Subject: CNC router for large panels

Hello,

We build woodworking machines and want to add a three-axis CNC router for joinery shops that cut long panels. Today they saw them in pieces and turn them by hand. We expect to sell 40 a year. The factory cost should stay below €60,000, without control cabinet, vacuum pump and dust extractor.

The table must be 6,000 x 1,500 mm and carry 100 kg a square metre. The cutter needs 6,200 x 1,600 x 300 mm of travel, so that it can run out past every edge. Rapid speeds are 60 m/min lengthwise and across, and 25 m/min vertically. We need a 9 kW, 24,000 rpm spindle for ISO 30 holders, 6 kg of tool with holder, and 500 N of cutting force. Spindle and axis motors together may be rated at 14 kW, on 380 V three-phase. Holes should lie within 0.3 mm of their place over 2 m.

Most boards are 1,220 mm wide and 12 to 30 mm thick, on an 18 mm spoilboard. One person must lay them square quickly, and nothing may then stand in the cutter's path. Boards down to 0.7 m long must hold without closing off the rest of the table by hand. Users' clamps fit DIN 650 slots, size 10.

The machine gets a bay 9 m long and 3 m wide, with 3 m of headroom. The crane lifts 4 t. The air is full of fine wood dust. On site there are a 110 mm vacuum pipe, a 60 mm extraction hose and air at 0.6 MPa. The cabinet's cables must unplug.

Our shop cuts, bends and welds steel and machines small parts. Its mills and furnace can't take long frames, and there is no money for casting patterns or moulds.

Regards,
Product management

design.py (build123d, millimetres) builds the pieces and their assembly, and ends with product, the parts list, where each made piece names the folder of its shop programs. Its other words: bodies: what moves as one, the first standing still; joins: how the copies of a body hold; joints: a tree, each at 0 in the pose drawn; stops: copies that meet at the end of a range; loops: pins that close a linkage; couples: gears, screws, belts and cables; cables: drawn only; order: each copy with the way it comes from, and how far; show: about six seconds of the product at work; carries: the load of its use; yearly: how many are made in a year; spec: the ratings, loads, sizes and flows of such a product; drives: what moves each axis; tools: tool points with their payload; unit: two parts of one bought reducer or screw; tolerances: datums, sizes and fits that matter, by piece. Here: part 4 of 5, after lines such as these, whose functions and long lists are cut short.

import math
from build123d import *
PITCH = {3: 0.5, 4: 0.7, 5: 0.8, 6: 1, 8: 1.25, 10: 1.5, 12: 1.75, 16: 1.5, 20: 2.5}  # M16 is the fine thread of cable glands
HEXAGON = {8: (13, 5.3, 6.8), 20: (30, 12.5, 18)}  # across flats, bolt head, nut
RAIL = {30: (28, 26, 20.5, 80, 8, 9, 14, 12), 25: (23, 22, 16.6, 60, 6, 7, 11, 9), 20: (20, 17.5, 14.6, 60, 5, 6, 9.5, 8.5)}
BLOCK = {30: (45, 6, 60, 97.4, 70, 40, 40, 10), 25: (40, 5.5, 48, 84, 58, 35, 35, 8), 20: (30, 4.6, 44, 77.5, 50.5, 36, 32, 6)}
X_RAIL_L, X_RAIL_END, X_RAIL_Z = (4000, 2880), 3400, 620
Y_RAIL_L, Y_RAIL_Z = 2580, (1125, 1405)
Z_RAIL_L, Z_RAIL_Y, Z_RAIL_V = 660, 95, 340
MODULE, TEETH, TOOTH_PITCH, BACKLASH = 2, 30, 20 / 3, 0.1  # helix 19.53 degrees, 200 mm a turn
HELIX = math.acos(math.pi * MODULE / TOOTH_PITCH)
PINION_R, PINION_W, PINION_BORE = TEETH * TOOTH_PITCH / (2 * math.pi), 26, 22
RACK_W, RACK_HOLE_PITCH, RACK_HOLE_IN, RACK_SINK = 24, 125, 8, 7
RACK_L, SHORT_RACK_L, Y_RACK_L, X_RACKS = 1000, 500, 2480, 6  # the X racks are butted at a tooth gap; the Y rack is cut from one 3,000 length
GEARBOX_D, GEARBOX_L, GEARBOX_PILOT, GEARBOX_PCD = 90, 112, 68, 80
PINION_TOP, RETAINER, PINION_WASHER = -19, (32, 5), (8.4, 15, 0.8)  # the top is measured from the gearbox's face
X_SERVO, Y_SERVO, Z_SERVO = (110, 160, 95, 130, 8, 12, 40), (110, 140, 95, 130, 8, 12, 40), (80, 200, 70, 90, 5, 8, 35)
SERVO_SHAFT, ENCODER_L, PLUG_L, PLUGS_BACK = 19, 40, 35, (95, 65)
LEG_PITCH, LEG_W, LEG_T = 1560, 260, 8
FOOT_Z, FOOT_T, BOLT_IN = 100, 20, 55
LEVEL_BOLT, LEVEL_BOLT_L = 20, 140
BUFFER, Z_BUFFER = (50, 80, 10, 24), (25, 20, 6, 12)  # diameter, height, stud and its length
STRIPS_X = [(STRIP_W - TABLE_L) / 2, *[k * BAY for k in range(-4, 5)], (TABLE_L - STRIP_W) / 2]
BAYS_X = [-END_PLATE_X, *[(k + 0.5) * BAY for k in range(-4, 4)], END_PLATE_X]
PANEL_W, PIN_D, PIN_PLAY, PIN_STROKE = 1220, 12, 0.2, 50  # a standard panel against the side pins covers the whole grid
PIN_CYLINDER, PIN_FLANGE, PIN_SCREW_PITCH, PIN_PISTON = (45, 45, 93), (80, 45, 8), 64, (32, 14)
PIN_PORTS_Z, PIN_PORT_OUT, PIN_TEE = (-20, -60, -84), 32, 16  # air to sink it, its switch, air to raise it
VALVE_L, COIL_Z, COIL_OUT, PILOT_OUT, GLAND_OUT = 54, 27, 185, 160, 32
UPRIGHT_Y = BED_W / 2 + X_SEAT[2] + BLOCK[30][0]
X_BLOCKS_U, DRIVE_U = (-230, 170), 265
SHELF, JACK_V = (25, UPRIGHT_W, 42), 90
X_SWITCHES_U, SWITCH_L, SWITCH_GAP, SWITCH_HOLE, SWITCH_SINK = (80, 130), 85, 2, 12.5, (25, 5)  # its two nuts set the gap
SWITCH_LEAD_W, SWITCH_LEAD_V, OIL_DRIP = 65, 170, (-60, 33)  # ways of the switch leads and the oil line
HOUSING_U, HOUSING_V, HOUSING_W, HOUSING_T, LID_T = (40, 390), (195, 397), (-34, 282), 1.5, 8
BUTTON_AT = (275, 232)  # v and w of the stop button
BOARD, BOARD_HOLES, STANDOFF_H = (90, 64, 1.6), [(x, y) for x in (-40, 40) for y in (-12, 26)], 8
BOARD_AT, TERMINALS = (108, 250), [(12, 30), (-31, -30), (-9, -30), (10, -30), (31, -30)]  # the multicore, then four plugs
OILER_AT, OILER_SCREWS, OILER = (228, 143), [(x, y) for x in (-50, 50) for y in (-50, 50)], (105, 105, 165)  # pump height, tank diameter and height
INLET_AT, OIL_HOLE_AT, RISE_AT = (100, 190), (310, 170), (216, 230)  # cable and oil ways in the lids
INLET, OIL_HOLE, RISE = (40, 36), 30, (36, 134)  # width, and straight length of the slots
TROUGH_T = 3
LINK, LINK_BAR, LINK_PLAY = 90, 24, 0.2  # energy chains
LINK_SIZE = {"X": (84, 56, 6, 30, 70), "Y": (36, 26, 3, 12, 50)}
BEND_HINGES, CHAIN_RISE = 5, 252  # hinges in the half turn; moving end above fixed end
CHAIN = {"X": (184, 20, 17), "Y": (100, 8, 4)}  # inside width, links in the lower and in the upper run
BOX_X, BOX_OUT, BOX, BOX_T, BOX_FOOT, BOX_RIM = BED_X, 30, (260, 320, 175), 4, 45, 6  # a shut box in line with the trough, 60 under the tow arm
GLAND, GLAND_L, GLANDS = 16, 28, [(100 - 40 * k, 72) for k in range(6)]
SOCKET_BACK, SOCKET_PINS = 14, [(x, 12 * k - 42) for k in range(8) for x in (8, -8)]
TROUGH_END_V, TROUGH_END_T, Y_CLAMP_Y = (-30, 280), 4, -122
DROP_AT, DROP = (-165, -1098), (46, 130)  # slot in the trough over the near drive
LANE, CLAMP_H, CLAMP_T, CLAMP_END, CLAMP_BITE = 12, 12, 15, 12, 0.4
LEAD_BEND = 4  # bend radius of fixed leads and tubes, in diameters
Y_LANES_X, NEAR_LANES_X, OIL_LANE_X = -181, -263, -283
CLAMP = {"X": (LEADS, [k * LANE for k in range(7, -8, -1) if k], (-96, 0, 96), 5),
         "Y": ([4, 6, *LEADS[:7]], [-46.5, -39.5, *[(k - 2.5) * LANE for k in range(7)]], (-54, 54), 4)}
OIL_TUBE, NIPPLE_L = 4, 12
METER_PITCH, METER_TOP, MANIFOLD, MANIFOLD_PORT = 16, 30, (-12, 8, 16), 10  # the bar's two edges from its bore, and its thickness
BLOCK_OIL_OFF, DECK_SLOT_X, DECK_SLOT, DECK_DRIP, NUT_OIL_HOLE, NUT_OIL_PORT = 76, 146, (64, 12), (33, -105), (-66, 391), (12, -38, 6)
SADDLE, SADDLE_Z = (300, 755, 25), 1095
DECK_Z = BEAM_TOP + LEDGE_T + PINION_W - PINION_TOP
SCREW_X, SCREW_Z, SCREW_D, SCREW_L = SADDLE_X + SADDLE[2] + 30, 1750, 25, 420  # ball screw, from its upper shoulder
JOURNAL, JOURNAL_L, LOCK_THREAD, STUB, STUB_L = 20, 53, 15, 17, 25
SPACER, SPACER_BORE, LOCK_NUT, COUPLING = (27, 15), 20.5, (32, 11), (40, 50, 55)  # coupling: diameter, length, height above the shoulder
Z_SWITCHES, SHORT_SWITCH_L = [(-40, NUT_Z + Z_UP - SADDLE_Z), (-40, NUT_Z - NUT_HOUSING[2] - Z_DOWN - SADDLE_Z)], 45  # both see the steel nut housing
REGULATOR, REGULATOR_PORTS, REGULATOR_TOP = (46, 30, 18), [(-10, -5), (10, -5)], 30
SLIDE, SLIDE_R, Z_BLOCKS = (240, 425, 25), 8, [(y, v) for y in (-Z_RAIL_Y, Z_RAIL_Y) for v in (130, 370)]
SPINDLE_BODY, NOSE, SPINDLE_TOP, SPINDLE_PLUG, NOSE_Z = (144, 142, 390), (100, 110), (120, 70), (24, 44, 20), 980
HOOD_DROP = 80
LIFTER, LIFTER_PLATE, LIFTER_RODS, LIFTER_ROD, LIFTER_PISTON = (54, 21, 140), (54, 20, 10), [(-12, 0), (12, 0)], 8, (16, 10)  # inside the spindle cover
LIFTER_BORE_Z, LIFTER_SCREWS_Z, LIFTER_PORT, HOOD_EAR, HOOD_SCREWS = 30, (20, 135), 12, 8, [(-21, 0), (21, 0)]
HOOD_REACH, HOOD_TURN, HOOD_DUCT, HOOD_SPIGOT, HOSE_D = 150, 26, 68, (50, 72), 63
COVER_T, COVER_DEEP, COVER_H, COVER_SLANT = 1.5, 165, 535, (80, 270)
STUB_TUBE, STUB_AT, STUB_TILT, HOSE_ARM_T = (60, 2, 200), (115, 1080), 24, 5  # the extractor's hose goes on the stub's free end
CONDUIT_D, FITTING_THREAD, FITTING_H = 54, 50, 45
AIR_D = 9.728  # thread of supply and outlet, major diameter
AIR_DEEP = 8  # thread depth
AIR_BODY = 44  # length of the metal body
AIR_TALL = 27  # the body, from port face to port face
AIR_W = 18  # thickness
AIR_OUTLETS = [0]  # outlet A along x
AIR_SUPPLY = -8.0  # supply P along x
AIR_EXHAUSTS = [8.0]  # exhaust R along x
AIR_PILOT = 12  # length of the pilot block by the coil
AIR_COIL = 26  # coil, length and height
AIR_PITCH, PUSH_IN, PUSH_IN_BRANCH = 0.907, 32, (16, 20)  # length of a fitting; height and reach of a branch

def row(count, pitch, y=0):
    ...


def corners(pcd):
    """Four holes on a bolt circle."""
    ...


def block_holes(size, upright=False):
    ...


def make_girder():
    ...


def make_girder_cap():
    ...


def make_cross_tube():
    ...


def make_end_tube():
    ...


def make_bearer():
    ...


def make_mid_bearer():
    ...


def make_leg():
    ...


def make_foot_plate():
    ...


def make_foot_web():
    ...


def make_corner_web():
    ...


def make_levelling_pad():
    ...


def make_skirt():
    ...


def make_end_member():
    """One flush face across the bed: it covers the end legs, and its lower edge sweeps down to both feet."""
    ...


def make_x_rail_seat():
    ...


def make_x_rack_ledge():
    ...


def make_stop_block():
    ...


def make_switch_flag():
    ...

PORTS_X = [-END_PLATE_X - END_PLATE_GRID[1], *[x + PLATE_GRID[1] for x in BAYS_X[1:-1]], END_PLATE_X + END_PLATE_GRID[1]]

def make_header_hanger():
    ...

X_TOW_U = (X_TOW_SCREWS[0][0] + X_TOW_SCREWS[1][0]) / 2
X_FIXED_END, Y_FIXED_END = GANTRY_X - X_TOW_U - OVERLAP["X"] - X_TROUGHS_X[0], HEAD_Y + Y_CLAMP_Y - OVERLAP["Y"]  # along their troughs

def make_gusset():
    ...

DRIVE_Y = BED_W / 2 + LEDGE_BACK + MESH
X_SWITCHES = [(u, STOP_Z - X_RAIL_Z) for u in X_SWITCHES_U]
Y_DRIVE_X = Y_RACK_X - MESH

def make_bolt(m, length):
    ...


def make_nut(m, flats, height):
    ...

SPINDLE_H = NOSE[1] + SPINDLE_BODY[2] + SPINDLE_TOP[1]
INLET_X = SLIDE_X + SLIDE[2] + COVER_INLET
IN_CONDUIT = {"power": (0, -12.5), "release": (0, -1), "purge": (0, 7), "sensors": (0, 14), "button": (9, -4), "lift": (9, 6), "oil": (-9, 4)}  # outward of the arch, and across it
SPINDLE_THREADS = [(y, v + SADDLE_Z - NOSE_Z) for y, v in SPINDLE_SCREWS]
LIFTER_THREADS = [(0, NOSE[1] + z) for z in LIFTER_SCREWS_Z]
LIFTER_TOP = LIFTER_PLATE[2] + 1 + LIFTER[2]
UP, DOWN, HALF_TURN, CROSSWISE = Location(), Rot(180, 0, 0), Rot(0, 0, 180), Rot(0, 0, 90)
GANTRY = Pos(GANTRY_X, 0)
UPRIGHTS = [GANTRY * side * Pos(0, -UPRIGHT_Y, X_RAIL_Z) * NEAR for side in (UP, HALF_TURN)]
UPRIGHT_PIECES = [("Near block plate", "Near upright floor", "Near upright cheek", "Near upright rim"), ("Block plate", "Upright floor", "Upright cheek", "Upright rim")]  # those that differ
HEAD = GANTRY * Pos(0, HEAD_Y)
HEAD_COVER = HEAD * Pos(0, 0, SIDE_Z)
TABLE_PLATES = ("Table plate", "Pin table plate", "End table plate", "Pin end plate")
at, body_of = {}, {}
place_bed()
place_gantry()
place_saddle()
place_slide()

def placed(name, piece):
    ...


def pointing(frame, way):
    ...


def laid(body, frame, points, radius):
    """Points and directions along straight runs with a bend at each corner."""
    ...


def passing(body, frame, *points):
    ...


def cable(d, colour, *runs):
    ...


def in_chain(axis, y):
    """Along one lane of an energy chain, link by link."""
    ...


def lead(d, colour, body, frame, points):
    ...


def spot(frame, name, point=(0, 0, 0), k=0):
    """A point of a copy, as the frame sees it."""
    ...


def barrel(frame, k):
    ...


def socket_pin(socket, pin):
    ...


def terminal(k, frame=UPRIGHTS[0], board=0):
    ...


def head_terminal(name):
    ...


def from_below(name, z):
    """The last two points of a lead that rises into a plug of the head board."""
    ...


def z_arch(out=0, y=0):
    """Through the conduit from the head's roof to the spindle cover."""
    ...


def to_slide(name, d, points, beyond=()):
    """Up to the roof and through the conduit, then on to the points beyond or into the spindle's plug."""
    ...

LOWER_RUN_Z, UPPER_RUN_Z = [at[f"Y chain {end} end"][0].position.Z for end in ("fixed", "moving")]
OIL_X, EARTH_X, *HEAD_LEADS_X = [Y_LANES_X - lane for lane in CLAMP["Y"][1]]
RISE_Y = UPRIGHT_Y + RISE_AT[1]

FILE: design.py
def main_leads():
    """From the sockets through the chain beside the bed, lane by lane."""
    colours = ["orange", "green", "orange", "green", "grey", "orange", "blue", "orange", "green", "grey", "orange", "green", "grey", "yellow green"]
    pins = [(1, 2), (0, 2), (1, 7), (0, 3), (0, 4), (2, 7), (2, 8), (1, 12), (0, 5), (0, 6), (1, 15), (0, 7), (0, 8), (0, 9)]
    floor, upper, fixed = LOWER_RUN_Z, UPPER_RUN_Z, at["X chain fixed end"][0].position
    x_plugs, y_plugs, z_plugs = [[at[f"{axis} servo"][0].position.Z + servo[1] - back for back in PLUGS_BACK] for axis, servo in zip("XYZ", (X_SERVO, Y_SERVO, Z_SERVO))]
    x_plug_y, y_plug_x, z_plug_x = DRIVE_Y + X_SERVO[0] / 2 + PLUG_L, Y_DRIVE_X - Y_SERVO[0] / 2 - PLUG_L, SCREW_X - Z_SERVO[0] / 2 - PLUG_L
    cables = []
    for lane, (d, off, colour, pin) in enumerate(zip(*CLAMP["X"][:2], colours, pins)):
        start, y, z, radius = socket_pin(*pin), fixed.Y + off, fixed.Z + CHAIN_RISE, LEAD_BEND * d
        run = laid("bed", UP, [start, (start[0], y, start[2]), (BOX_X - BOX[0] / 2 + 20, y, fixed.Z), (fixed.X, y, fixed.Z)], radius) + in_chain("X", -off)
        x, clamp = HEAD_LEADS_X[lane] if lane < 7 else NEAR_LANES_X + (8 - lane) * LANE, (-X_TOW_U, y, z)
        rise = [clamp, (x, y, z), (x, y, z + 130), (x, RISE_Y, 900), (x, RISE_Y, floor)]
        if lane < 7:  # along the beam and through the second chain into the head
            run += laid("gantry", GANTRY, rise + [(x, Y_FIXED_END, floor)], radius) + in_chain("Y", x - Y_LANES_X)
            start, board, supply = [(x, Y_CLAMP_Y, upper)], head_terminal("multicore"), spot(HEAD, "Air tee", (0, 0, PUSH_IN))
            ends = [[(x, 0, upper), (x, 0, h), (plug, 0, h)] for plug, heights in ((y_plug_x, y_plugs), (z_plug_x, z_plugs)) for h in heights]
            ends += [[(x, board[1], upper), (x, board[1], board[2] + 65), (*board[:2], board[2] + 65), board], [(x, -40, upper), (x, -40, 1600)]]
            ends += [[(x, -76, upper), (x + 45, -76, 1660), (supply[0], -76, 1660), (*supply[:2], 1660), supply]]
            run += to_slide("power", d, start + ends[lane]) if lane == 5 else laid("saddle", HEAD, start + ends[lane], radius)
        elif lane < 10:  # along the beam and down into the near drive housing
            down, u, board = -UPRIGHT_Y - INLET_AT[1] + (8 - lane) * LANE, INLET_AT[0], terminal(0, GANTRY)
            ends = [[(u, down, h), (DRIVE_U, down, h), (DRIVE_U, -x_plug_y, h)] for h in x_plugs] + [[(u, down, 985), (*board[:2], board[2] + 25), board]]
            run += laid("gantry", GANTRY, rise + [(x, down + 120, floor), (x, down, floor - 55), (u, down, floor - 55)] + ends[lane - 7], radius)
        else:  # into the far drive housing, and to the upright's earth lug
            u, out, board, lug = -DRIVE_U - 2 * (lane - 10) * LANE, x_plug_y + 50 + (lane - 10) * LANE, terminal(0, GANTRY, 1), barrel(GANTRY, 2)
            ends = [[(u, y, z), (u, y, 640), (-DRIVE_U - (lane - 10) * LANE, out, 820), (-DRIVE_U, out, h), (-DRIVE_U, x_plug_y, h)] for h in x_plugs]
            ends += [[(-52, y, z), (-52, y, board[2] + 75), (*board[:2], board[2] + 75), board], [(-140, y, z), (*lug[:2], z), lug]]
            run += laid("gantry", GANTRY, [clamp] + ends[lane - 10], radius)
        cables.append(cable(d, colour, run))
    x, lug, end = EARTH_X, barrel(GANTRY, 3), barrel(HEAD, 4)  # earth from the beam to the head
    return cables + [cable(6, "yellow green", laid("gantry", GANTRY, [lug, (*lug[:2], floor), (x, lug[1] - 100, floor), (x, Y_FIXED_END, floor)], 27), in_chain("Y", x - Y_LANES_X),
                           laid("saddle", HEAD, [(x, Y_CLAMP_Y, upper), (x, end[1], upper), (x, *end[1:]), end], 27))]


def bed_leads():
    """Through the glands in the box's floor and under the skirt; they loop from valve to valve, and from cylinder to cylinder."""
    def from_box(socket, pin, gland, to):
        start, (x, y, _), low = socket_pin(socket, pin), spot(UP, "Cable gland", k=gland), FOOT_Z - 15
        return [start, (x, y, start[2]), (x, y, low), (*to[:2], low), to]

    pin, lug = spot(UP, "Base socket", (0, -50, -SOCKET_BACK)), barrel(UP, 1)
    cables = [lead(6, "yellow green", "bed", UP, [pin, (pin[0], *lug[1:]), lug]), lead(6, "yellow green", "bed", UP, from_box(0, 0, 1, barrel(UP, 0)))]
    for d, colour, source, x, out in ((10, "grey", (0, 1, 0), 8, COIL_OUT), (6, "blue", (2, 1, 2), -10, PILOT_OUT)):
        cables.append(lead(d, colour, "bed", UP, from_box(*source, spot(UP, "Zone valve", (x, out, COIL_Z - 15), 5))))
        cables += [lead(d, colour, "bed", UP, [spot(UP, "Zone valve", (s * GLAND_OUT, out, COIL_Z), j) for s, j in ((1, k), (-1, k + 1))]) for k in range(len(PORTS_X) - 1)]
    for k, (d, colour, source) in enumerate(((6, "blue", (2, 2, 5)), (4, "black", (2, 0, 4)), (6, "blue", (2, 3, 3)))):
        def dip(cylinder, side, low):
            x, z = side * (PIN_TEE + 46 - 10 * k), PIN_PORTS_Z[k]  # they drop between the cylinder and the cross tube
            return [spot(UP, "Locating cylinder", point, cylinder) for point in ((side * PIN_TEE, -PIN_PORT_OUT, z), (x, -PIN_PORT_OUT, z), (x, -PIN_PORT_OUT, low))][::side]

        first, under = dip(0, -1, k * LANE - 230), -145 - k * LANE  # under the cross tubes
        cables.append(lead(d, colour, "bed", UP, from_box(*source, (BOX_X - LEG_W + GLANDS[source[2]][0], *first[0][1:])) + first))
        cables += [lead(d, colour, "bed", UP, dip(j, 1, under) + dip(j + 1, -1, under)) for j in range(len(at["Locating cylinder"]) - 1)]
    return cables


def upright_leads():
    cables = []
    for upright in UPRIGHTS:
        for k, (u, v) in enumerate(X_SWITCHES):  # home and limit switches
            start, end, w = spot(UPRIGHTS[0], "Limit switch", (0, 0, SWITCH_L + 6), k), terminal(k + 2), SWITCH_LEAD_W
            cables.append(lead(4, "black", "gantry", upright, [start, (u, v, w), (u, 90, w), (end[0], SWITCH_LEAD_V, w), (end[0], SWITCH_LEAD_V, end[2]), end]))
        end, u, (v, w) = terminal(1), HOUSING_U[0] + 38, BUTTON_AT
        cables.append(lead(5, "yellow", "gantry", upright, [(u, v - 19, w), (u, end[1] - 30, w), (end[0], end[1] - 30, end[2]), end]))
    end, (u, w), v = terminal(4), OIL_HOLE_AT, HOUSING_V[1] + 50  # the lubricator
    return cables + [lead(4, "black", "gantry", UPRIGHTS[0], [(OILER_AT[0] + 44, v, w - 15), (u, v, w + 5), (u, 180, w + 5), (end[0], 180, end[2]), end])]


def head_leads():
    def wire(d, points):
        return lead(d, "black", "saddle", HEAD, points)

    def tube(d, points, body="saddle"):
        return lead(d, "blue", body, HEAD, points)

    minus, plus, top = [spot(HEAD, "Limit switch", (0, 0, SWITCH_L + 6), k) for k in (4, 5, 6)]
    bottom, slot = spot(HEAD, "Short limit switch", (0, 0, SHORT_SWITCH_L + 6)), (DECK_SLOT_X, head_terminal("Z bottom")[1])
    cables = [wire(4, [(x, y, z), (x, y, z + 25), (100, y, z + 25), *from_below(name, z + 25)]) for name, (x, y, z) in (("Y minus", minus), ("Y plus", plus))]
    cables.append(wire(4, [top, (72, *top[1:]), (72, top[1], 1584), *from_below("Z top", 1584)]))
    cables.append(wire(4, [bottom, (110, *bottom[1:]), (110, slot[1], bottom[2]), (*slot, bottom[2]), (*slot, DECK_Z + 50), head_terminal("Z bottom")]))
    for k, (name, x, y, z) in enumerate((("release", 85, -103, 1576), ("lift", 85, 22, 1550))):
        coil = spot(HEAD, "Air valve coil", (AIR_BODY / 2 + AIR_PILOT + AIR_COIL + 8, AIR_TALL / 2 + 14, AIR_W / 2), k)
        cables.append(wire(5, [coil, (coil[0], y, coil[2]), (x, y, coil[2]), (x, y, z), *from_below(name, z)]))
    start, button = head_terminal("spindle"), from_below("button", 1580)[::-1]
    cables.append(cable(6, "grey", to_slide("sensors", 6, [start, (*start[:2], 1705), (80, start[1], 1705), (80, start[1], 1800)])))
    contact = (INLET_X + IN_CONDUIT["button"][0], *spot(HEAD, "Release contacts", (10, 0, 0))[1:])
    cables.append(cable(4, "black", to_slide("button", 4, button + [(74, button[0][1], z) for z in (1580, 1790)], [contact])))

    (release, lift), (first, second) = [[spot(HEAD, name, point, k) for k in (0, 1)] for name, point in (("Air fitting", (0, 0, PUSH_IN)), ("Air tee", (0, *PUSH_IN_BRANCH[::-1])))]
    onward, (inlet, outlet) = spot(HEAD, "Air tee", (0, 0, PUSH_IN), 1), [spot(HEAD, "Purge regulator", (*port, REGULATOR_TOP)) for port in REGULATOR_PORTS]
    cap_side, rod_side = [spot(HEAD, "Hood cylinder", (*rod, LIFTER_TOP + LIFTER_PORT)) for rod in LIFTER_RODS]
    z = NOSE_Z + SPINDLE_H + SPINDLE_PLUG[2] / 2
    return cables + [
        tube(6, [first, (102, *first[1:]), (102, *second[1:]), second]),
        tube(8, [onward, (*onward[:2], 1672), (62, onward[1], 1672), (62, inlet[1], 1672), (62, *inlet[1:]), inlet]),
        cable(8, "blue", to_slide("release", 8, [release, (*release[:2], release[2] + 50)])),
        cable(6, "blue", to_slide("lift", 6, [lift, (*lift[:2], lift[2] + 50)], [(*rod_side[:2], z + 25), rod_side])),
        cable(6, "blue", to_slide("purge", 6, [outlet, (-60, *outlet[1:])])),
        tube(6, [(INLET_X, SPINDLE_PLUG[1] / 2, z), (INLET_X, 45, z), (*cap_side[:2], z), cap_side], "slide")]


def oil_lines():
    """The pump feeds four manifolds; each outlet has a metering unit, so that long and short lines get their share."""
    def oil(body, frame, points):
        return lead(OIL_TUBE, "white", body, frame, points)

    def manifold(frame, name, k, outlets):
        half, middle = (outlets + 1) * METER_PITCH / 2 + MANIFOLD_PORT, MANIFOLD[2] / 2
        return [[spot(frame, name, (*p, middle), k) for p in points] for points in (row(2, 2 * half), row(outlets, METER_PITCH, METER_TOP))]

    def nipple(frame, name, size, k):
        return spot(frame, name, (BLOCK[size][3] / 2 + NIPPLE_L, 0, BLOCK[size][0] - 6), k)

    def over_beam(k):
        y, z = -UPRIGHT_Y - INLET_AT[1] - 2 * LANE, LOWER_RUN_Z + 6 * k
        return [(OILER_AT[0], -UPRIGHT_Y - OILER_AT[1] - 44, z - 55), (OILER_AT[0], y, z - 55), (OIL_LANE_X, y, z - 55), (OIL_LANE_X, y + 120, z)]

    (near, far), radius, lines = UPRIGHTS, LEAD_BEND * OIL_TUBE, []
    (_, port), (to_rack, *to_blocks) = manifold(near, "Upright manifold", 0, 3)
    drip, w = spot(near, "X drive plate", (*OIL_DRIP, -10)), SWITCH_LEAD_W - 6
    for upright in UPRIGHTS:
        lines.append(oil("gantry", upright, [to_rack, (to_rack[0], 120, to_rack[2]), (to_rack[0], 120, drip[2]), (drip[0], 150, drip[2]), drip]))
        for k, (start, u, v) in enumerate(zip(to_blocks, X_SWITCHES_U, (82, 100))):
            end, hole = nipple(near, "X block", 30, k), X_BLOCKS_U[k] + BLOCK_OIL_OFF + OIL_TUBE / 2
            lines.append(oil("gantry", upright, [start, (start[0], v, start[2]), (u, v, w), (u, 0, w), (hole, 0, w), (hole, *end[1:]), end]))
    (u, w), v, window_u = OIL_HOLE_AT, HOUSING_V[1] + 35, BOARD_AT[0] - 16
    feed = [(window_u, port[1], w - 5), (window_u, *port[1:]), port]
    lines.append(oil("gantry", near, [(OILER_AT[0] + 44, v, w - 25), (u, v, w - 5), (u, port[1], w - 5), *feed]))
    over = over_beam(0) + [(OIL_LANE_X, RISE_Y, z) for z in (LOWER_RUN_Z, 900)]
    lines.append(cable(OIL_TUBE, "white", laid("gantry", GANTRY, over, radius), laid("gantry", far, [(-OIL_LANE_X, v, RISE_AT[1]) for v in (220, port[1])] + feed, radius)))

    (port, onward), (to_rack, *to_blocks) = manifold(HEAD, "Head manifold", 0, 5)
    floor, upper = LOWER_RUN_Z, UPPER_RUN_Z
    over = over_beam(1) + [(OIL_LANE_X, 100, floor + 20), (OIL_X, 100, floor + 20), (OIL_X, 0, floor), (OIL_X, Y_FIXED_END, floor)]
    in_head = [(OIL_X, Y_CLAMP_Y, upper), (OIL_X, -70, upper), (OIL_X, -70, port[2]), (-70, -145, port[2]), (port[0], -145, port[2]), port]
    lines.append(cable(OIL_TUBE, "white", laid("gantry", GANTRY, over, radius), in_chain("Y", OIL_X - Y_LANES_X), laid("saddle", HEAD, in_head, radius)))
    lines.append(oil("saddle", HEAD, [to_rack, (*to_rack[:2], DECK_Z + 45), (*DECK_DRIP, DECK_Z + 45), (*DECK_DRIP, DECK_Z)]))
    for j, (start, k, y) in enumerate(zip(to_blocks, (1, 0, 2, 3), (-26, -14, 2, 14))):
        end, z = nipple(HEAD, "Y block", 25, k), DECK_Z + 38 + 7 * j
        lines.append(oil("saddle", HEAD, [start, (*start[:2], z), (DECK_SLOT_X, y, z), (DECK_SLOT_X, y, DECK_Z - 10), (end[0], y, DECK_Z - 50), (end[0], y, end[2]), end]))

    (_, port), outlets = manifold(HEAD, "Head manifold", 1, 5)
    lines.append(cable(OIL_TUBE, "white", to_slide("oil", OIL_TUBE, [onward, (onward[0], 8, onward[2]), (115, 8, onward[2]), (115, 8, 1740)],
                                                   [(312, 80, 1595), (312, 80, port[2]), (port[0], 80, port[2]), port])))
    edge = SADDLE_Z + SLIDE[1] + 13  # over the slide's top edge
    for k, (outlet, y, rise) in enumerate(((1, -124, 32), (0, -Z_RAIL_Y, 22), (3, 124, 32), (4, Z_RAIL_Y, 22))):
        start, end = outlets[outlet], nipple(HEAD, "Z block", 20, k)
        past = [(end[0], y, end[2] + 70), (*end[:2], end[2] + 20)] * (abs(y) > Z_RAIL_Y)  # beside the upper block
        lines.append(oil("slide", HEAD, [start, (*start[:2], start[2] + rise), (start[0], y, edge), (end[0], y, edge), *past, end]))
    start, end, y, z = outlets[2], spot(HEAD, "Ball nut", NUT_OIL_PORT), NUT_OIL_HOLE[0], SADDLE_Z + NUT_OIL_HOLE[1]
    return lines + [oil("slide", HEAD, [start, (*start[:2], edge + 40), (300, y, edge + 40), (300, y, z), (end[0], y, z), end])]


def hoses():
    # The conduit and the dust hose are hollow: the leads run inside the one, and the shop's extractor draws through the other
    # The dust hose hangs in a bow, which leaves it slack with the slide and the hood at their lowest
    dust = (passing("saddle", at["Hose stub"][0], ((0, 0, STUB_TUBE[2]), (0, 0, 1))) + passing("slide", HEAD_COVER, ((585, -150, 695), (0.4, 0, -1)))
            + passing("slide", HEAD_COVER, ((700, -95, 410), (0.1, 0.1, -1))) + passing("hood", HEAD_COVER, ((555, -5, -40), (-0.6, 0.75, -1)))
            + passing("hood", at["Dust hood"][0], ((HOOD_REACH, 0, HOOD_SPIGOT[1]), (0, 0, -1))))
    return [cable(CONDUIT_D, "black", z_arch()[:3]), {"d": CONDUIT_D, "finish": "white plastic", "through": z_arch()[2:]}, cable(HOSE_D, "black", dust)]


# ================================================================ joins and order of assembly
def copies(name, which=None):
    return [f"{name}-{k + 1}" for k in which or range(len(at[name]))]


def joined(name, other, how="weld", count=1, which=None):
    """Each copy with the nearest copies of the other piece."""
    return [[f"{name}-{k + 1}", f"{other}-{j + 1}", how] for k in which or range(len(at[name]))
            for j in sorted(range(len(at[other])), key=lambda j: (at[other][j].position - at[name][k].position).length)[:count]]


def put(name, travel=60, way=(0, 0, 1), which=None, singly=False, along_with=()):
    """Steps that bring copies in along their own axis, those that come the same way together."""
    steps = {}
    for k in which or range(len(at[name])):
        out = tuple(round(v, 5) + 0.0 for v in pointing(at[name][k], way))
        steps.setdefault(k if singly else out, {"put": [*along_with], "from": out, "travel": travel})["put"].append(f"{name}-{k + 1}")
    return list(steps.values())


def group(name, steps, way, travel):
    return [{"group": name, "steps": steps}, {"put": [f"@{name}"], "from": list(way), "travel": travel}]


def screw_in(name, length, which=None):
    return put(name, length + 2, which=which)


def reach_in(name, lift, which):
    """Small parts inside an upright, brought in from over the table."""
    first = at[name][which[0]]
    return [{"put": copies(name, which), "path": [list(pointing(first, (0, 0, lift))), [0, -math.copysign(250, first.position.Y), 0]]}]


def fit_drive(k, axis, servo):
    four = range(4 * k, 4 * k + 4)
    return [*put(f"{axis} drive plate", which=[servo]), *put("Gearbox", 60, which=[k], along_with=copies("Gearbox output", [k]) + copies("Gearbox input", [k])),
            *screw_in("Gearbox screw", 30, four), *put("Pinion", 40, (0, 0, -1), [k]), *put("Pinion retainer", 10, which=[k]), *put("Pinion washer", 10, which=[k]), *screw_in("Pinion screw", 20, [k])]


def fit_servo(k, axis, servo):
    return [*put(f"{axis} servo", 50, which=[servo], along_with=copies(f"{axis} servo rotor", [servo])), *screw_in("Servo screw", 25, range(4 * k, 4 * k + 4))]


def fit_jack(k):
    return [*put("Jack block", 20, which=[k]), *screw_in("Jack block screw", 25, [2 * k, 2 * k + 1]), *put("Jack nut", 20, which=[k]), *screw_in("Jack screw", 40, [k])]


def fit_board(name, k, copy):
    four = range(4 * k, 4 * k + 4)
    return [*screw_in("Standoff", 8, four), *put(name, 20, which=[copy]), *screw_in("Board screw", 6, four)]


def fit_manifold(name, k, copy):
    return [*put(name, 120, which=[copy]), *put("Manifold screw", 120, which=[2 * k, 2 * k + 1])]


def fit_earth(*which, travel=20):
    return [step for name in ("Earth lug", "Earth washer", "Earth screw") for step in put(name, travel, which=which)]


def fit_strikers(k):
    return [*put("Striker", 30, (0, 0, -1), [2 * k, 2 * k + 1]), *screw_in("Striker screw", 40, range(4 * k, 4 * k + 4))]

def fit_chain(axis, k, way):
    """The moving end comes with its tow arm. Each link's side plates are sprung open over the pins of the next."""
    screws = len(CLAMP[axis][2])
    fixed, moving = [[*put(f"{axis} chain {name} end", 110), *put(f"{axis} cable clamp", 110, (0, 1, 0), [2 * end]), *put(f"{axis} cable clamp", 110, (0, -1, 0), [2 * end + 1]),
                      *put(f"{axis} clamp screw", 110, which=range(screws * end, screws * (end + 1)))] for end, name in enumerate(("fixed", "moving"))]
    return [*fixed, *group(f"{axis} tow", put(f"{axis} tow arm") + moving, way, 200), *screw_in("Tow arm screw", 16, [2 * k, 2 * k + 1]),
            *[{"put": [link], "in_place": "opened"} for link in copies(f"{axis} chain link")]]


def fit_zone(k):
    """A plate gets its duct and its pin cylinders on the bench, and is lowered with the duct's tail into the valve's sleeve."""
    def in_bay(name):
        return [j for j, where in enumerate(at[name]) if STRIPS_X[k] < where.position.X < STRIPS_X[k + 1]]

    below = (0, 0, -1)
    duct = [*put("Zone duct", which=[k]), *put("Duct plug", 20, which=in_bay("Duct plug")), *put("Duct tail", 20, below, [k]), *put("Port seal", 20, which=in_bay("Port seal"))]
    steps = [step for name in TABLE_PLATES for j in in_bay(name) for step in put(name, which=[j])]
    steps += [*group(f"duct {k + 1}", duct, below, 30), *put("Duct strap", 60, below, in_bay("Duct strap")), *put("Strap screw", 60, which=in_bay("Strap screw"))]
    for j in in_bay("Locating cylinder"):
        steps += put("Locating cylinder", 40, below, [j], along_with=copies("Locating pin", [j])) + screw_in("Locating screw", 100, [2 * j, 2 * j + 1])
    return group(f"zone {k + 1}", steps, (0, 0, 1), 150)


def bed_order():
    below = (0, 0, -1)
    weldment = [*put("Girder", 400, singly=True), *put("Cross tube", 120, which=range(9)), *put("End tube"), *put("Header hanger", 30, (0, -1, 0)), *put("Bearer"), *put("Mid bearer"),
                *put("Leg", 40, below), *put("Cross tube", 250, below, range(9, 12)), *put("Foot plate", 40, below), *put("Foot web", 40, (0, -1, 0)), *put("Corner web", 40, (0, -1, 0)),
                *put("End member", 480, (1, 0, 0)), *put("Skirt", 60, (0, -1, 0)), *put("Trough arm", 40, (1, 0, 0)), *put("Gusset", 200, (1, 0, 0)),
                *put("X rail seat", singly=True), *put("X rack ledge", 60, (0, -1, 0), singly=True),
                *put("Stop block", which=range(4)), *put("Switch flag", which=range(4)), *put("Girder cap"), *put("Earth boss")]
    feet = [{"put": copies(name, range(5 * k, 5 * k + 5)), "path": [[0, 0, lift], [0, side * 150, 0]]}
            for name, lift in (("Levelling nut", 5), ("Levelling bolt", LEVEL_BOLT_L)) for k, side in enumerate((-1, 1))]
    box = [*put("Box base"), *put("Connector box", 200), *screw_in("Cable gland", 8), *fit_earth(1, travel=200)]
    return [*put("Levelling pad"), *group("bed frame", weldment + feet, (0, 0, 1), 100),
            *put("Long X rail"), *put("Short X rail"), *screw_in("X rail screw", 40),
            *put("X rack", singly=True), *put("Short X rack"), *screw_in("X rack screw", 35),
            *put("Vacuum header", 6000, (-1, 0, 0)), *put("Header cap", 50), *put("Header anchor", 1070), *screw_in("Anchor screw", 16),
            *put("Header branch", 250), *put("Zone valve", 250), *put("Zone sleeve", 150),
            *put("Pan"), *screw_in("Pan screw", 10), *put("Pan rib"), *screw_in("Pan rib screw", 20), *put("Cross strip"),
            *[step for k in range(len(BAYS_X)) for step in fit_zone(k)], *put("T slot"), *screw_in("T slot screw", 45),
            *put("Sheet stop"), *put("Table washer"), *screw_in("Table screw", 55), *put("Table trim", 20), *screw_in("Trim screw", 16), *put("Chip guard"), *screw_in("Guard screw", 10),
            *group("bed trough", put("X trough", which=[0]) + put("X trough nut", 10), (0, 0, 1), 60), *put("X trough", which=[1]), *screw_in("X trough screw", 10), *fit_earth(0),
            *group("connector box", box, (0, 0, 1), 120), *screw_in("Box screw", 10), *put("Base socket", 20), *put("Cable entry", 20), *screw_in("Socket screw", 10),
            *put("Box gasket", 20), *put("Box lid", 20), *screw_in("Box lid screw", 10)]


def gantry_order():
    steps = []
    for k, (name, upright) in enumerate(zip(("near", "far"), UPRIGHTS)):
        pair, (plate, floor, cheek, rim) = [2 * k, 2 * k + 1], UPRIGHT_PIECES[k]
        weldment = [*put(cheek), *put(floor, 40, (0, 0, -1)), *put("Upright rib", 120, (0, 0, -1), pair), *put("Upright cap", which=[k]),
                    *put(rim, 120, (0, 0, -1)), *put(plate, 40, (0, 0, -1)), *put("Drive shelf", which=pair), *put(f"{name.title()} lid", 40, (1, 0, 0)), *fit_strikers(k),
                    *put("Limit switch", 100, (0, 0, -1), pair), *put("Switch nut", 70, which=[*pair, 4 + pair[0], 4 + pair[1]]),
                    *put("Block dowel", 20, (0, 0, -1), pair), *fit_manifold("Upright manifold", k, k)]
        steps += [*put("X block", 4500, (-1, 0, 0), pair[::-1], True), *group(f"{name} upright", weldment, pointing(upright, (0, 0, 1)), 100)]
    beam = [*put("Beam"), *put("Beam rib", 220, (-1, 0, 0)), *put("Beam back", 40, (0, 0, -1)), *put("Beam cap"), *put("Beam foot", 40, (0, 0, -1)), *put("Y rail seat"),
            *put("Y rack ledge"), *put("Stop block", which=[4, 5]), *put("Switch flag", which=[4, 5]), *put("Beam plug", 12)]
    steps += [*screw_in("X block screw", 125), *screw_in("X buffer", 25), *group("beam", beam, (0, 0, 1), 100), *put("Beam dowel", 45), *screw_in("Beam bolt", 45),
              *put("Y rail"), *screw_in("Y rail screw", 30), *put("Y rack"), *screw_in("Y rack screw", 35)]
    for k, (name, side) in enumerate((("near", 1), ("far", -1))):  # a drive is lifted out of mesh along the teeth, and drawn off along the bed
        steps += [{"group": f"{name} drive", "steps": fit_drive(k, "X", k) + fit_servo(k, "X", k)}, {"put": [f"@{name} drive"], "path": [[side * SHELF[2] * math.tan(HELIX), 0, SHELF[2]], [side * 300, 0, 0]]},
                  *fit_jack(k), *fit_board("Junction board", k, k), *reach_in("Drive washer", 130, range(4 * k, 4 * k + 4)), *reach_in("Drive screw", 130, range(4 * k, 4 * k + 4)),
                  *put("Housing wall", 150, (0, 0, -1), [k]), *reach_in("Wall screw", 20, [2 * k, 2 * k + 1]), *screw_in("Wall screw", 10, [4 + k])]
    trough = [*put("Y trough"), *put("Trough end"), *put("Y trough nut", 10), *put("Blanking plug", 10), *put("Drop grommet", 10)]
    steps += [*put("Inlet grommet", 20), *put("Oil grommet", 20), *put("Rise grommet", 20), *fit_earth(2, 3),
              *fit_chain("X", 0, (0, 1, 0)), *put("Housing bracket", 30), *screw_in("Bracket screw", 16),
              *group("beam trough", trough, (-1, 0, 0), 100), *screw_in("Y trough screw", 16)]
    for k, (name, upright) in enumerate(zip(("near", "far"), UPRIGHTS)):
        housing = [*put("Drive housing", which=[k]), *put("Stop button", 20, which=[k]), *put("Stop contacts", 20, (0, 0, -1), [k])]
        steps += group(f"{name} housing", housing, pointing(upright, (0, 0, 1)), 500)
    return steps + [*screw_in("Housing screw", 10), *put("Oil pump", along_with=["Oil tank-1", "Oil cap-1"]), *screw_in("Oil pump screw", 12)]


def head_order():
    below = (0, 0, -1)
    valves = []
    for k, name in enumerate(("release valve", "hood valve")):
        fittings = [step for fitting in ("Air fitting", "Air tee", "Silencer") for step in screw_in(fitting, 8, [k])]
        valves += group(name, put("Air valve", which=[k], along_with=copies("Air valve ends", [k]) + copies("Air valve coil", [k])) + fittings, (-1, 0, 0), 30)
    carriage = [*put("Saddle"), *put("Block dowel", 20, below, [4, 5]), *put("Support dowel", 20, which=range(4)), *fit_board("Head board", 2, 0), *fit_manifold("Head manifold", 2, 0),
                *put("Deck", 40, (-1, 0, 0)), *screw_in("Deck screw", 45), *put("Limit switch", 100, which=[4, 5, 6]), *put("Switch nut", 70, which=[8, 9, 10, 11, 12, 14]),
                *fit_strikers(2), *fit_earth(4), *valves, *put("Purge regulator", 30), *screw_in("Air valve screw", 25),
                *group("cross drive", fit_drive(2, "Y", 0) + put("Pinion guard", 50, below) + screw_in("Pinion guard screw", 50), below, 130),
                *put("Drive washer", 10, which=range(8, 12)), *screw_in("Drive screw", 35, range(8, 12)), *fit_servo(2, "Y", 0), *fit_jack(2)]
    screw = [*put("Ball screw", along_with=["Ball nut-1"]), *put("Nut housing", 200, below), *screw_in("Ball nut screw", 25),
             *put("Upper support", 100), *put("Thrust pair outer", 100, along_with=["Thrust pair inner-1"]), *put("Bearing cap"), *screw_in("Bearing cap screw", 20),
             *put("Bearing spacer"), *put("Lock nut"), *put("Coupling", 30), *put("Floating bearing outer", 30, below, along_with=["Floating bearing inner-1"]),
             *put("Circlip", 10, below), *put("Lower support", 30, below), *screw_in("Z buffer", 15)]
    mast = [*put("Mast head"), *put("Near mast leg", 20, (-1, 0, 0)), *put("Far mast leg", 20, (-1, 0, 0)), *put("Hose arm", 20, (1, 0, 0)), *put("Hose stub", 20, (1, 0, 0))]
    tool = [*put("Tool holder"), *put("Collet", 40, below), *put("Collet nut", 30, below)]
    sides = [put("Head side", which=[k]) + put("Mast nut", 10, which=range(4 * k, 4 * k + 4)) for k in (0, 1)]
    roof, cover = [put(name) + put("Conduit fitting", 20, which=[k]) + put("Fitting nut", 20, which=[k]) for k, name in enumerate(("Head roof", "Spindle cover"))]
    cover += put("Release button", 20) + put("Release contacts", 20, below)
    hung = [{"group": "carriage", "steps": carriage}, {"put": ["@carriage"], "path": [[0, -PINION_W * math.tan(HELIX), PINION_W], [0, 0, 425]]}]  # its pinion slides into mesh along the teeth
    lower_switch = [*put("Short limit switch", 60, below), {"put": ["Switch nut-14"], "path": [[-30, 0, 0], [0, -150, 0]]}, *put("Switch nut", 20, which=[15])]
    return [*put("Y block", 1300, (1, 0, 0), [2, 3]), *put("Y block", 1100, (-1, 0, 0), [0, 1]), *hung, *screw_in("Y block screw", 32), *screw_in("Y buffer", 25),
            *lower_switch, *fit_chain("Y", 1, (0, 0, 1)),
            *put("Z riser"), *put("Riser dowel", 55), *put("Z rail"), *screw_in("Z rail screw", 60), *put("Z block", 700, (1, 0, 0), [0, 2]), *put("Z block", 450, (1, 0, 0), [1, 3]),
            *group("lift screw", screw, (1, 0, 0), 100), *screw_in("Support screw", 80), *put("Z motor plate", 20), *screw_in("Motor plate screw", 30), *put("Support dowel", 30, which=[4, 5]),
            *put("Z servo", 50, along_with=["Z servo rotor-1"]), *screw_in("Z servo screw", 20), *put("Z slide"), *screw_in("Z block screw", 30), *screw_in("Nut housing screw", 45),
            *fit_manifold("Head manifold", 3, 1),
            *group("spindle", put("Spindle", along_with=["Spindle shaft-1"]) + put("Tramming plate", 20, below) + screw_in("Spindle screw", 30), (1, 0, 0), 50), *screw_in("Tramming screw", 35), *put("Tramming dowel", 30),
            *put("Hood cylinder", 40, (0, 1, 0), along_with=["Hood rods-1"]), *screw_in("Hood cylinder screw", 32),
            *put("Dust hood", 115, below), *put("Hood screw", 125), *put("Brush", 40, below), *put("Hose clip", 30, which=[1]), *group("tool", tool, below, 100), *put("Cutter", 45, below),
            *group("near side", sides[0], (0, -1, 0), 60), *screw_in("Side screw", 16, range(4)), *put("Head bar", 320, (0, 1, 0), [2]), *screw_in("Side screw", 16, [6]),
            *group("far side", sides[1], (0, 1, 0), 60), *screw_in("Side screw", 16, [8, 9, 10, 11, 14]),
            *group("roof", roof + put("Head bar", 25, below, [0, 1, 3]) + screw_in("Roof screw", 10, [0, 1, 2, 3, 6, 7]), (0, 0, 1), 600),
            *screw_in("Roof screw", 10, [4, 5]), *screw_in("Side screw", 16, [4, 7, 12, 15]), *group("spindle cover", cover, (0, 0, 1), 550), *screw_in("Cover screw", 10),
            *group("mast", mast, (0, 0, 1), 350), *screw_in("Mast screw", 10), *screw_in("Side screw", 16, [5, 13]), *put("Hose clip", 30, which=[0])]


def upright_welds(k, lid):
    (plate, floor, cheek, rim), pair = UPRIGHT_PIECES[k], [2 * k, 2 * k + 1]
    webs = [join for name, which in ((floor, None), (rim, None), ("Upright rib", pair), ("Drive shelf", pair)) for other in (cheek, plate) for join in joined(name, other, which=which)]
    return [*webs, *joined("Upright cap", cheek, which=[k]), *joined(lid, cheek), *joined("Upright rib", "Upright cap", which=pair), *joined(rim, "Upright cap")]


def all_joins():
    # Frames are MIG-welded, the mast and the trough's end TIG-welded. Screws without a lock nut or toothed washer go in with medium threadlocker.
    # Bed and beam are too large for the shop's furnace and mills. Once welded they go to a jobbing works, which stress-relieves them at 580 C and mills
    # all seats and bearers in one setting on a portal mill. Each bar's own program gives that cut and its stock
    # The vacuum pipes are cemented, the brush is bonded with epoxy, and the foam gaskets are self-adhesive.
    # The collet is drawn shut by its nut, and the holder is clamped at its pull stud by the sprung drawbar inside the spindle
    mig = [["Girder-1", "Girder-2", "weld"], ["Girder-3", "Girder-4", "weld"],
           *joined("Cross tube", "Girder", count=2, which=range(9)), *joined("Cross tube", "Leg", count=2, which=range(9, 12)), *joined("End tube", "Girder", count=2),
           *joined("Bearer", "Girder", count=2), *joined("Mid bearer", "Girder", count=2), *joined("Bearer", "Cross tube", which=range(1, 10)), *joined("Header hanger", "Cross tube"),
           *joined("Foot plate", "Leg"), *joined("Foot web", "Foot plate"), *joined("Connector box", "Box base"), *joined("Skirt", "Leg", count=2), *joined("End member", "Leg", count=2), *joined("Trough arm", "Skirt"),
           *joined("Corner web", "Foot plate"), *joined("Corner web", "End member"), *joined("Gusset", "Skirt"), *joined("Trough arm", "Gusset"),
           *[join for name in ("Leg", "Skirt", "X rail seat", "X rack ledge", "Girder cap", "Earth boss") for join in joined(name, "Girder")],
           *joined("Stop block", "Girder", which=range(4)), *joined("Stop block", "Beam", which=[4, 5]), *joined("Switch flag", "Girder", which=range(4)), *joined("Switch flag", "Beam", which=[4, 5]),
           *upright_welds(0, "Near lid"), *upright_welds(1, "Far lid"), *joined("Beam rib", "Beam back"), *joined("Beam cap", "Beam back"),
           *[join for name in ("Beam rib", "Beam back", "Beam cap", "Beam foot", "Y rail seat", "Y rack ledge") for join in joined(name, "Beam")]]
    tig = [*joined("Trough end", "Y trough"), *joined("Hose stub", "Hose arm"),
           *[join for name in ("Near mast leg", "Far mast leg", "Hose arm") for join in joined(name, "Mast head")]]
    glued = [join for name, other, which in (
        ("Header cap", "Vacuum header", None), ("Header anchor", "Vacuum header", None), ("Header branch", "Vacuum header", None), ("Zone valve", "Header branch", None),
        ("Duct tail", "Zone duct", None), ("Duct plug", "Zone duct", None), ("Port seal", "Zone duct", None), ("Box gasket", "Connector box", None), ("Brush", "Dust hood", None),
    ) for join in joined(name, other, "glue", which=which)]
    pressed = [join for name, other, which in (
        ("Beam dowel", "Upright cap", None), ("Riser dowel", "Saddle", None), ("Support dowel", "Saddle", None), ("Tramming dowel", "Z slide", None),
        ("Block dowel", "Near block plate", [0, 1]), ("Block dowel", "Block plate", [2, 3]), ("Block dowel", "Saddle", [4, 5]), ("Pinion", "Gearbox output", None),
        ("X trough nut", "X trough", None), ("Y trough nut", "Y trough", None), ("Mast nut", "Head side", None),
    ) for join in joined(name, other, "press", which=which)]
    return mig + tig + glued + pressed + [
        *joined("Levelling bolt", "Levelling pad", "rests"), *joined("Zone sleeve", "Zone valve", "clamp"), *joined("Zone sleeve", "Duct tail", "clamp"),
        *[[f"{axis} chain link-1", f"{axis} chain fixed end-1", "linked"] for axis in CHAIN],
        *[[f"{name} grommet-1", f"{sheet}-1", "snap"] for name, sheet in (("Inlet", "Near lid"), ("Oil", "Near lid"), ("Rise", "Far lid"), ("Drop", "Y trough"))],
        ["Hose clip-1", "Hose stub-1", "clamp"], ["Hose clip-2", "Dust hood-1", "clamp"],
        *joined("Beam plug", "Beam cap", "snap"), ["Blanking plug-1", "Trough end-1", "snap"], ["Circlip-1", "Ball screw-1", "snap"],
        ["Coupling-1", "Ball screw-1", "clamp"], ["Coupling-1", "Z servo rotor-1", "clamp"], ["Collet-1", "Cutter-1", "clamp"], ["Spindle shaft-1", "Tool holder-1", "clamp"]]


# ================================================================ materials and bought parts
STEEL, SHEET, ALUMINIUM, PROFILE = "mild steel S235", "steel DC01", "aluminium 6061-T6", "aluminium 6063-T6"
PAINT = "#c6c8b0 paint"
MADE = {
    (STEEL, PAINT): ["Girder", "Girder cap", "Cross tube", "End tube", "Bearer", "Leg", "Foot plate", "Foot web", "Skirt", "End member", "X rail seat", "X rack ledge", "Stop block", "Switch flag",
                     "Pan rib", "Box base", "Connector box", "Beam back", "Mid bearer", "Corner web", "Near block plate", "Near upright floor", "Near upright cheek", "Near upright rim",
                     "Header hanger", "Earth boss", "Trough arm", "Gusset", "Block plate", "Upright floor", "Upright cheek", "Upright rim", "Upright rib", "Upright cap", "Drive shelf", "Beam", "Beam rib",
                     "Beam cap", "Beam foot", "Y rail seat", "Y rack ledge", "Near lid", "Far lid", "Housing bracket", "Trough end", "X tow arm", "Y tow arm", "Near mast leg", "Far mast leg", "Mast head", "Hose arm", "Hose stub"],
    (SHEET, PAINT): ["Chip guard", "X trough", "Box lid", "Y trough", "Drive housing", "Housing wall", "Head side", "Head roof"],
    (SHEET, "#3a3c30 paint"): ["Pan"],
    (SHEET, "#a9b5a0 paint"): ["Spindle cover"],
    (SHEET, "zinc steel"): ["Duct strap"],
    (STEEL, "zinc steel"): ["Levelling pad", "Jack block", "Pinion retainer", "Striker", "X cable clamp", "Y cable clamp"],
    (STEEL, "blackened steel"): ["X drive plate", "Y drive plate", "Bearing cap", "Bearing spacer", "Nut housing"],
    (ALUMINIUM, PAINT): ["Saddle"],
    (ALUMINIUM, "aluminium"): ["Deck", "Z riser", "Upper support", "Lower support", "Z motor plate", "Z slide", "Tramming plate", "Head bar", "Sheet stop"],
    (PROFILE, "#8c8c8c aluminium"): ["Cross strip", "T slot", "Table trim"],
    ("phenolic laminate", "black plastic"): ["Table plate", "Pin table plate", "End table plate", "Pin end plate"],
    ("PVC", "grey plastic"): ["Vacuum header", "Zone duct"],
    ("PA12", "#10b030 paint"): ["Dust hood"],
    ("PA12", "grey plastic"): ["Pinion guard"],
    ("FR4", "green plastic"): ["Junction board", "Head board"],
}
STANDARD = {
    "ISO4762 M3x6": ["Board screw"],
    "ISO4762 M3x25": ["Air valve screw"],
    "ISO4762 M4x10": ["Socket screw"],
    "ISO4762 M4x35": ["Y clamp screw"],
    "ISO4762 M5x12": ["Oil pump screw"],
    "ISO4762 M5x16": ["Hood screw"],
    "ISO4762 M5x20": ["Pinion guard screw", "Bearing cap screw", "Z servo screw"],
    "ISO4762 M5x25": ["Z block screw", "Manifold screw", "Hood cylinder screw"],
    "ISO4762 M5x50": ["Z rail screw"],
    "ISO4762 M5x60": ["X clamp screw"],
    "ISO4762 M6x10": ["Earth screw"],
    "ISO4762 M6x20": ["Y rail screw", "Gearbox screw", "Locating screw"],
    "ISO4762 M6x25": ["X rack screw", "Y rack screw", "Jack block screw", "Y block screw"],
    "ISO4762 M6x30": ["Table screw", "Motor plate screw"],
    "ISO4762 M8x20": ["Spindle screw"],
    "ISO4762 M8x25": ["X rail screw", "Servo screw"],
    "ISO4762 M8x30": ["X block screw"],
    "ISO4762 M8x35": ["Deck screw", "Nut housing screw", "Tramming screw"],
    "ISO4762 M8x70": ["Support screw"],
    "ISO4762 M10x35": ["Drive screw"],
    "ISO4762 M10x40": ["Striker screw"],
    "ISO4762 M12x30": ["Beam bolt"],
    "ISO7380 M5x8": ["Pan screw", "X trough screw", "Wall screw", "Housing screw"],
    "ISO7380 M5x10": ["Guard screw", "Roof screw", "Cover screw", "Box screw", "Box lid screw"],
    "ISO7380 M5x12": ["Mast screw", "Strap screw"],
    "ISO7380 M5x16": ["Trim screw"],
    "ISO7380 M5x20": ["Pan rib screw", "T slot screw"],
    "ISO7380 M6x10": ["Y trough screw"],
    "ISO7380 M6x16": ["Bracket screw", "Tow arm screw", "Side screw", "Anchor screw"],
    "ISO7380 M6x25": ["Ball nut screw"],
    "ISO7380 M8x20": ["Pinion screw"],
    "ISO4017 M20x140": ["Levelling bolt"],
    "ISO4032 M20": ["Levelling nut"],
    "ISO4017 M8x40": ["Jack screw"],
    "ISO4032 M8": ["Jack nut"],
    "ISO7089 M10": ["Drive washer"],
    "ISO2338 10x40": ["Beam dowel", "Riser dowel"],
    "ISO2338 10x24": ["Block dowel", "Support dowel", "Tramming dowel"],
    "BEARING 6004": ["Floating bearing outer", "Floating bearing inner"],
    "ISO7089 M6": ["Table washer"],
    "CLINCH M4": ["Y trough nut"],
    "CLINCH M5": ["Mast nut", "X trough nut"],
}


def thread(d, start, end, male=False, pitch=None):
    return {"male": male, "d": d, "pitch": pitch or PITCH[d], "from": list(start), "to": list(end)}


def threads(d, spots, z0, z1, male=False, pitch=None):
    return [thread(d, (x, y, z0), (x, y, z1), male, pitch) for x, y in spots]


def unit(name, material, finish, grams, tapped_holes=(), **more):
    return {"bought": name, "material": material, "finish": finish, "grams": round(grams, 2), **({"threads": list(tapped_holes)} if tapped_holes else {}), **more}


def all_pieces():
    middle = [(0, 0)]
    guide = {size: f"profile rail and carriage {size}, standard, preloaded, {load} kN" for size, load in ((30, 38.7), (25, 26.5), (20, 17.8))}
    gearbox = "planetary gearbox 90, 10:1, 5 arcmin, 50 N m, 150 N m peak"
    ball_screw, spindle, oiler = "ball screw and nut 25 x 10, thread 415 long, 29 kN", "motor spindle 380 V 9 kW 18 A, 24000 rpm, air-cooled, ISO 30 drawbar", "electric lubricator 24 V 20 W, 1.2 l, with level switch"
    pair, chuck, stop = "angular contact ball bearing pair 7004 DB, 20 x 42 x 24, sealed", "tool holder ISO 30 with ER32 collet and nut", "mushroom emergency stop switch, latching, two break contacts, 24 V 3 A, for a 22.3 hole"
    pieces = {name: {"folder": name.lower().replace(" ", "_"), "material": material, "finish": finish} for (material, finish), names in MADE.items() for name in names}
    pieces |= {name: {"bought": standard} for standard, names in STANDARD.items() for name in names}
    for name, size, length, per_mm in (("Long X rail", 30, X_RAIL_L[0], 4.47), ("Short X rail", 30, X_RAIL_L[1], 4.47), ("Y rail", 25, Y_RAIL_L, 3.21), ("Z rail", 20, Z_RAIL_L, 2.21)):
        pieces[name] = unit(guide[size], "bearing steel", "blackened steel", length * per_mm)
    for name, size, grams in (("X block", 30, 880), ("Y block", 25, 510), ("Z block", 20, 300)):
        pieces[name] = unit(guide[size], "bearing steel", "ground steel", grams, threads(RAIL[size][4], block_holes(size), BLOCK[size][0], BLOCK[size][0] - BLOCK[size][7]))
    for name, length in (("X rack", RACK_L), ("Short X rack", SHORT_RACK_L), ("Y rack", Y_RACK_L)):
        pieces[name] = unit(f"helical rack, module {MODULE}, {RACK_W} x {RACK_W} x {length}, hardened and ground", "steel C45", "blackened steel", 4.1 * length)
    for axis, rating, grams in (("X", "1.5 kW 4.8 N m 4.5 A", 5200), ("Y", "1 kW 3.2 N m 3 A", 4100), ("Z", "1 kW 3.2 N m 3 A, with 24 V holding brake 3.2 N m", 3400)):
        servo = f"AC servo motor 380 V {rating}, 3000 rpm, 23-bit absolute encoder, IP65"
        pieces |= {f"{axis} servo": unit(servo, "aluminium", "black paint", grams), f"{axis} servo rotor": unit(servo, "steel", "bright steel", grams / 4)}
    for name, (d, height, stud, stud_l), rating, grams in (("X buffer", BUFFER, "80 Shore A, 180 J", 230), ("Y buffer", BUFFER, "80 Shore A, 180 J", 230), ("Z buffer", Z_BUFFER, "90 Shore A", 17)):
        pieces[name] = unit(f"polyurethane rubber buffer {d} x {height} M{stud}, one stud, {rating}", "polyurethane rubber", "black rubber", grams, threads(stud, middle, 0, -stud_l, True))
    for axis, (width, *_) in CHAIN.items():
        chain = f"energy chain {LINK_SIZE[axis][1]} x {width}, pitch {LINK}, bend radius 145, with end brackets"
        pieces |= {f"{axis} chain {part}": {"bought": chain, "material": "PA6-GF30", "finish": "black plastic"} for part in ("link", "fixed end", "moving end")}
    for name, (width, straight), panel in (("Inlet", INLET, LID_T), ("Oil", (OIL_HOLE, 0), LID_T), ("Rise", RISE, LID_T), ("Drop", DROP, TROUGH_T)):
        length = math.pi * width + 2 * straight
        pieces[f"{name} grommet"] = unit(f"rubber grommet strip for a panel of {panel} mm, cut to {length:.0f}", "rubber", "black rubber", length / 30)
    for name, outlets in (("Upright manifold", 3), ("Head manifold", 5)):
        pieces[name] = unit(f"oil manifold with {outlets} metering units, for tube 4", "aluminium", "aluminium", 30 * (outlets + 1))
    locator = f"double-acting air cylinder {PIN_PISTON[0]} x {PIN_STROKE}, front flange, extended rod {PIN_D}, with 24 V reed switch and push-in tees"
    lifter, release = f"twin-rod air cylinder {LIFTER_PISTON[0]} x {HOOD_DROP}, with throttles", "flush push button, one make contact, 24 V 3 A, for a 22.3 hole"
    valve = "pneumatic solenoid valve 3/2, G1/8, 24 V DC, closed at rest"
    ports = [thread(AIR_D, (x, s * AIR_TALL / 2, AIR_W / 2), (x, s * (AIR_TALL / 2 - AIR_DEEP), AIR_W / 2), pitch=AIR_PITCH) for x, s in ((AIR_OUTLETS[0], 1), (AIR_SUPPLY, -1), (AIR_EXHAUSTS[0], -1))]
    for name, kind, grams in (("Air fitting", "push-in stud G1/8 for tube 8", 14), ("Air tee", "push-in swivel run tee G1/8 for tubes 8 and 6", 20), ("Silencer", "sintered silencer G1/8", 8)):
        pieces[name] = unit(kind, "brass", "nickel", grams, threads(AIR_D, middle, 0, -6, True, AIR_PITCH))
    return pieces | {
        "Air valve": unit(valve, "aluminium", "aluminium", 43, ports), "Air valve ends": unit(valve, "pa6", "black plastic", 8), "Air valve coil": unit(valve, "pa6 over copper", "black plastic", 55),
        "Hose clip": unit("worm-drive hose clip 60 with hose cuff", "PVC", "black plastic", 70),
        "Purge regulator": unit("miniature air regulator with push-in ports, set to 0.15 MPa", "pa6", "grey plastic", 50),
        "Locating cylinder": unit(locator, "aluminium", "aluminium", 400), "Locating pin": unit(locator, "steel", "chrome", 170),
        "Hood cylinder": unit(lifter, "aluminium", "aluminium", 320), "Hood rods": unit(lifter, "steel", "chrome", 170, threads(5, HOOD_SCREWS, 0, LIFTER_PLATE[2])),
        "Release button": unit(release, "PA6", "grey plastic", 14, threads(22, middle, -13, 0, True, 1.5)),
        "Release contacts": unit(release, "PA6", "grey plastic", 32, threads(22, middle, -13, -COVER_T, pitch=1.5)),
        "Box gasket": unit("closed-cell EPDM foam tape 30 x 3, self-adhesive, laid as a frame 230 x 290", "foam", "black rubber", 10),
        "Port seal": unit("closed-cell EPDM foam gasket 90 x 50 x 10, bore 32, self-adhesive", "foam", "black rubber", 5),
        "Pinion washer": unit("toothed lock washer DIN 6797 M8, 15 x 0.8", "spring steel", "zinc steel", 0.8),
        "Pinion": unit(f"helical pinion, module {MODULE}, {TEETH} teeth, bore {PINION_BORE} with keyway, hardened and ground", "alloy steel", "ground steel", 570),
        "Gearbox": unit(gearbox, "steel", "aluminium", 2600, threads(6, corners(GEARBOX_PCD), 0, 13) + threads(8, corners(X_SERVO[3]), GEARBOX_L, GEARBOX_L - 16)),
        "Gearbox output": unit(gearbox, "steel", "bright steel", 900, threads(8, middle, PINION_TOP - PINION_W + 1, PINION_TOP - PINION_W + 20)),
        "Gearbox input": unit(gearbox, "steel", "bright steel", 250),
        "Earth washer": unit("toothed lock washer DIN 6797 M6, 11 x 0.7", "spring steel", "zinc steel", 0.35),
        "Earth lug": unit("tubular ring terminal 10 mm2 for M6", "copper", "tin", 4),
        "Ball screw": unit(ball_screw, "bearing steel", "bright steel", 1680, threads(JOURNAL, middle, JOURNAL_L - LOCK_THREAD, JOURNAL_L, True, 1)),
        "Ball nut": unit(ball_screw, "bearing steel", "grey steel", 572),
        "Thrust pair outer": unit(pair, "bearing steel", "ground steel", 90), "Thrust pair inner": unit(pair, "bearing steel", "ground steel", 48),
        "Lock nut": unit("precision lock nut M20 x 1, 32 x 11", "steel", "blackened steel", 40, threads(JOURNAL, middle, 0, LOCK_NUT[1], pitch=1)),
        "Circlip": unit("shaft circlip DIN 471 20 x 1.2, groove 19 x 1.3", "spring steel", "blackened steel", 1, flexible=True),
        "Coupling": unit("backlash-free jaw coupling 40 x 50, clamp hubs 17 and 19, 17 N m", "aluminium", "aluminium", 130),
        "Spindle": unit(spindle, "aluminium", "aluminium", 22000, [thread(8, (-SPINDLE_BODY[0] / 2, y, z), (17 - SPINDLE_BODY[0] / 2, y, z)) for y, z in SPINDLE_THREADS]
                        + [thread(5, (x, SPINDLE_BODY[1] / 2, z), (x, SPINDLE_BODY[1] / 2 - 12, z)) for x, z in LIFTER_THREADS]),
        "Spindle shaft": unit(spindle, "steel", "ground steel", 7000),
        "Tool holder": unit(chuck, "steel", "ground steel", 560, threads(40, middle, -48, -62, True, 1.5)),
        "Collet": unit(chuck, "spring steel", "ground steel", 130),
        "Collet nut": unit(chuck, "steel", "bright steel", 150, threads(40, middle, -50, -65, pitch=1.5)),
        "Cutter": unit("carbide-tipped router cutter 12 x 79, two flutes", "tool steel", "grey steel", 62),
        "Brush": unit("nylon strip brush ring 130 x 45", "PA6", "white plastic", 65),
        "Zone valve": unit("air-operated PVC gate valve DN32, spring return, with pilot valve 24 V 2 W", "PVC", "dark grey plastic", 750),
        "Header branch": unit("PVC cement-on saddle 110 with socket 40", "PVC", "grey plastic", 85),
        "Header anchor": unit("PVC cement-on wall flange 110", "PVC", "grey plastic", 230),
        "Duct tail": unit("PVC cement-on hose tail 40 with flange", "PVC", "grey plastic", 45),
        "Zone sleeve": unit("EPDM rubber coupling sleeve 40 x 75 with a worm-drive hose clip at each end", "rubber", "black rubber", 90),
        "Duct plug": unit("PVC tube end plug 60 x 40", "PVC", "black plastic", 22),
        "Header cap": unit("PVC pipe end cap 110", "PVC", "grey plastic", 140),
        "Oil pump": unit(oiler, "aluminium", PAINT, 1500), "Oil tank": unit(oiler, "PA6", "white plastic", 200), "Oil cap": unit(oiler, "PA6", "black plastic", 60),
        "Limit switch": unit("inductive proximity switch M12 x 1, 4 mm, PNP NC, 24 V", "brass", "nickel", 35, threads(12, middle, 0, SWITCH_L, True, 1)),
        "Short limit switch": unit("inductive proximity switch M12 x 1, short body, 4 mm, PNP NC, 24 V", "brass", "nickel", 22, threads(12, middle, 0, SHORT_SWITCH_L, True, 1)),
        "Switch nut": unit("hex lock nut M12x1, 17 across flats, 4 high", "brass", "nickel", 5, threads(12, middle, 0, 4, pitch=1)),
        "Stop button": unit(stop, "PA6", "red plastic", 28, threads(22, middle, -13, 0, True, 1.5)),
        "Stop contacts": unit(stop, "PA6", "grey plastic", 32, threads(22, middle, -13, -HOUSING_T, pitch=1.5)),
        "Standoff": unit("brass board pillar M3, 8 high, with stud", "brass", "brass", 2, threads(3, middle, 0, -6, True) + threads(3, middle, STANDOFF_H, 2)),
        "Base socket": unit("heavy-duty modular bulkhead connector 24 B, male inserts, keyed, for two locking levers, 690 V 40 A, IP65", "aluminium", "grey paint", 320),
        "Conduit fitting": unit("conduit fitting M50 x 1.5 for corrugated conduit 54", "PA6", "black plastic", 70, threads(FITTING_THREAD, middle, 0, -14, True, 1.5)),
        "Fitting nut": unit("hex lock nut M50x1.5, 60 across flats, 8 high", "PA6", "black plastic", 12, threads(FITTING_THREAD, middle, 0, 8, pitch=1.5)),
        "Cable entry": unit("split cable entry frame with 14 rubber inserts, IP65", "PA6", "black plastic", 110),
        "Cable gland": unit("cable gland M16 x 1.5 for 4 to 10, IP68", "PA6", "black plastic", 8, threads(GLAND, middle, 0, -8, True)),
        "Beam plug": unit("rubber blanking plug for a 25 mm hole, 6 mm panel", "rubber", "white rubber", 4),
        "Blanking plug": unit("rubber blanking plug for a 25 mm hole, 4 mm panel", "rubber", "white rubber", 3),
    }


if __name__ == "__main__":
    assembly = Compound(children=[
        *placed("Girder", make_girder()),  # Girder
        *placed("Girder cap", make_girder_cap()),  # Girder cap
        *placed("Cross tube", make_cross_tube()),  # Cross tube
        *placed("End tube", make_end_tube()),  # End tube
        *placed("Bearer", make_bearer()),  # Bearer
        *placed("Mid bearer", make_mid_bearer()),  # Mid bearer
        *placed("Leg", make_leg()),  # Leg
        *placed("Foot plate", make_foot_plate()),  # Foot plate
        *placed("Foot web", make_foot_web()),  # Foot web
        *placed("Corner web", make_corner_web()),  # Corner web
        *placed("Skirt", make_skirt()),  # Skirt
        *placed("End member", make_end_member()),  # End member
        *placed("X rail seat", make_x_rail_seat()),  # X rail seat
        *placed("X rack ledge", make_x_rack_ledge()),  # X rack ledge
        *placed("Stop block", make_stop_block()),  # Stop block
        *placed("Switch flag", make_switch_flag()),  # Switch flag
        *placed("Header hanger", make_header_hanger()),  # Header hanger
        *placed("Gusset", make_gusset()),  # Gusset
        *placed("Levelling pad", make_levelling_pad()),  # Levelling pad
        *placed("Levelling bolt", make_bolt(LEVEL_BOLT, LEVEL_BOLT_L)),  # Levelling bolt
        *placed("Levelling nut", make_nut(LEVEL_BOLT, *HEXAGON[LEVEL_BOLT][::2])),  # Levelling nut
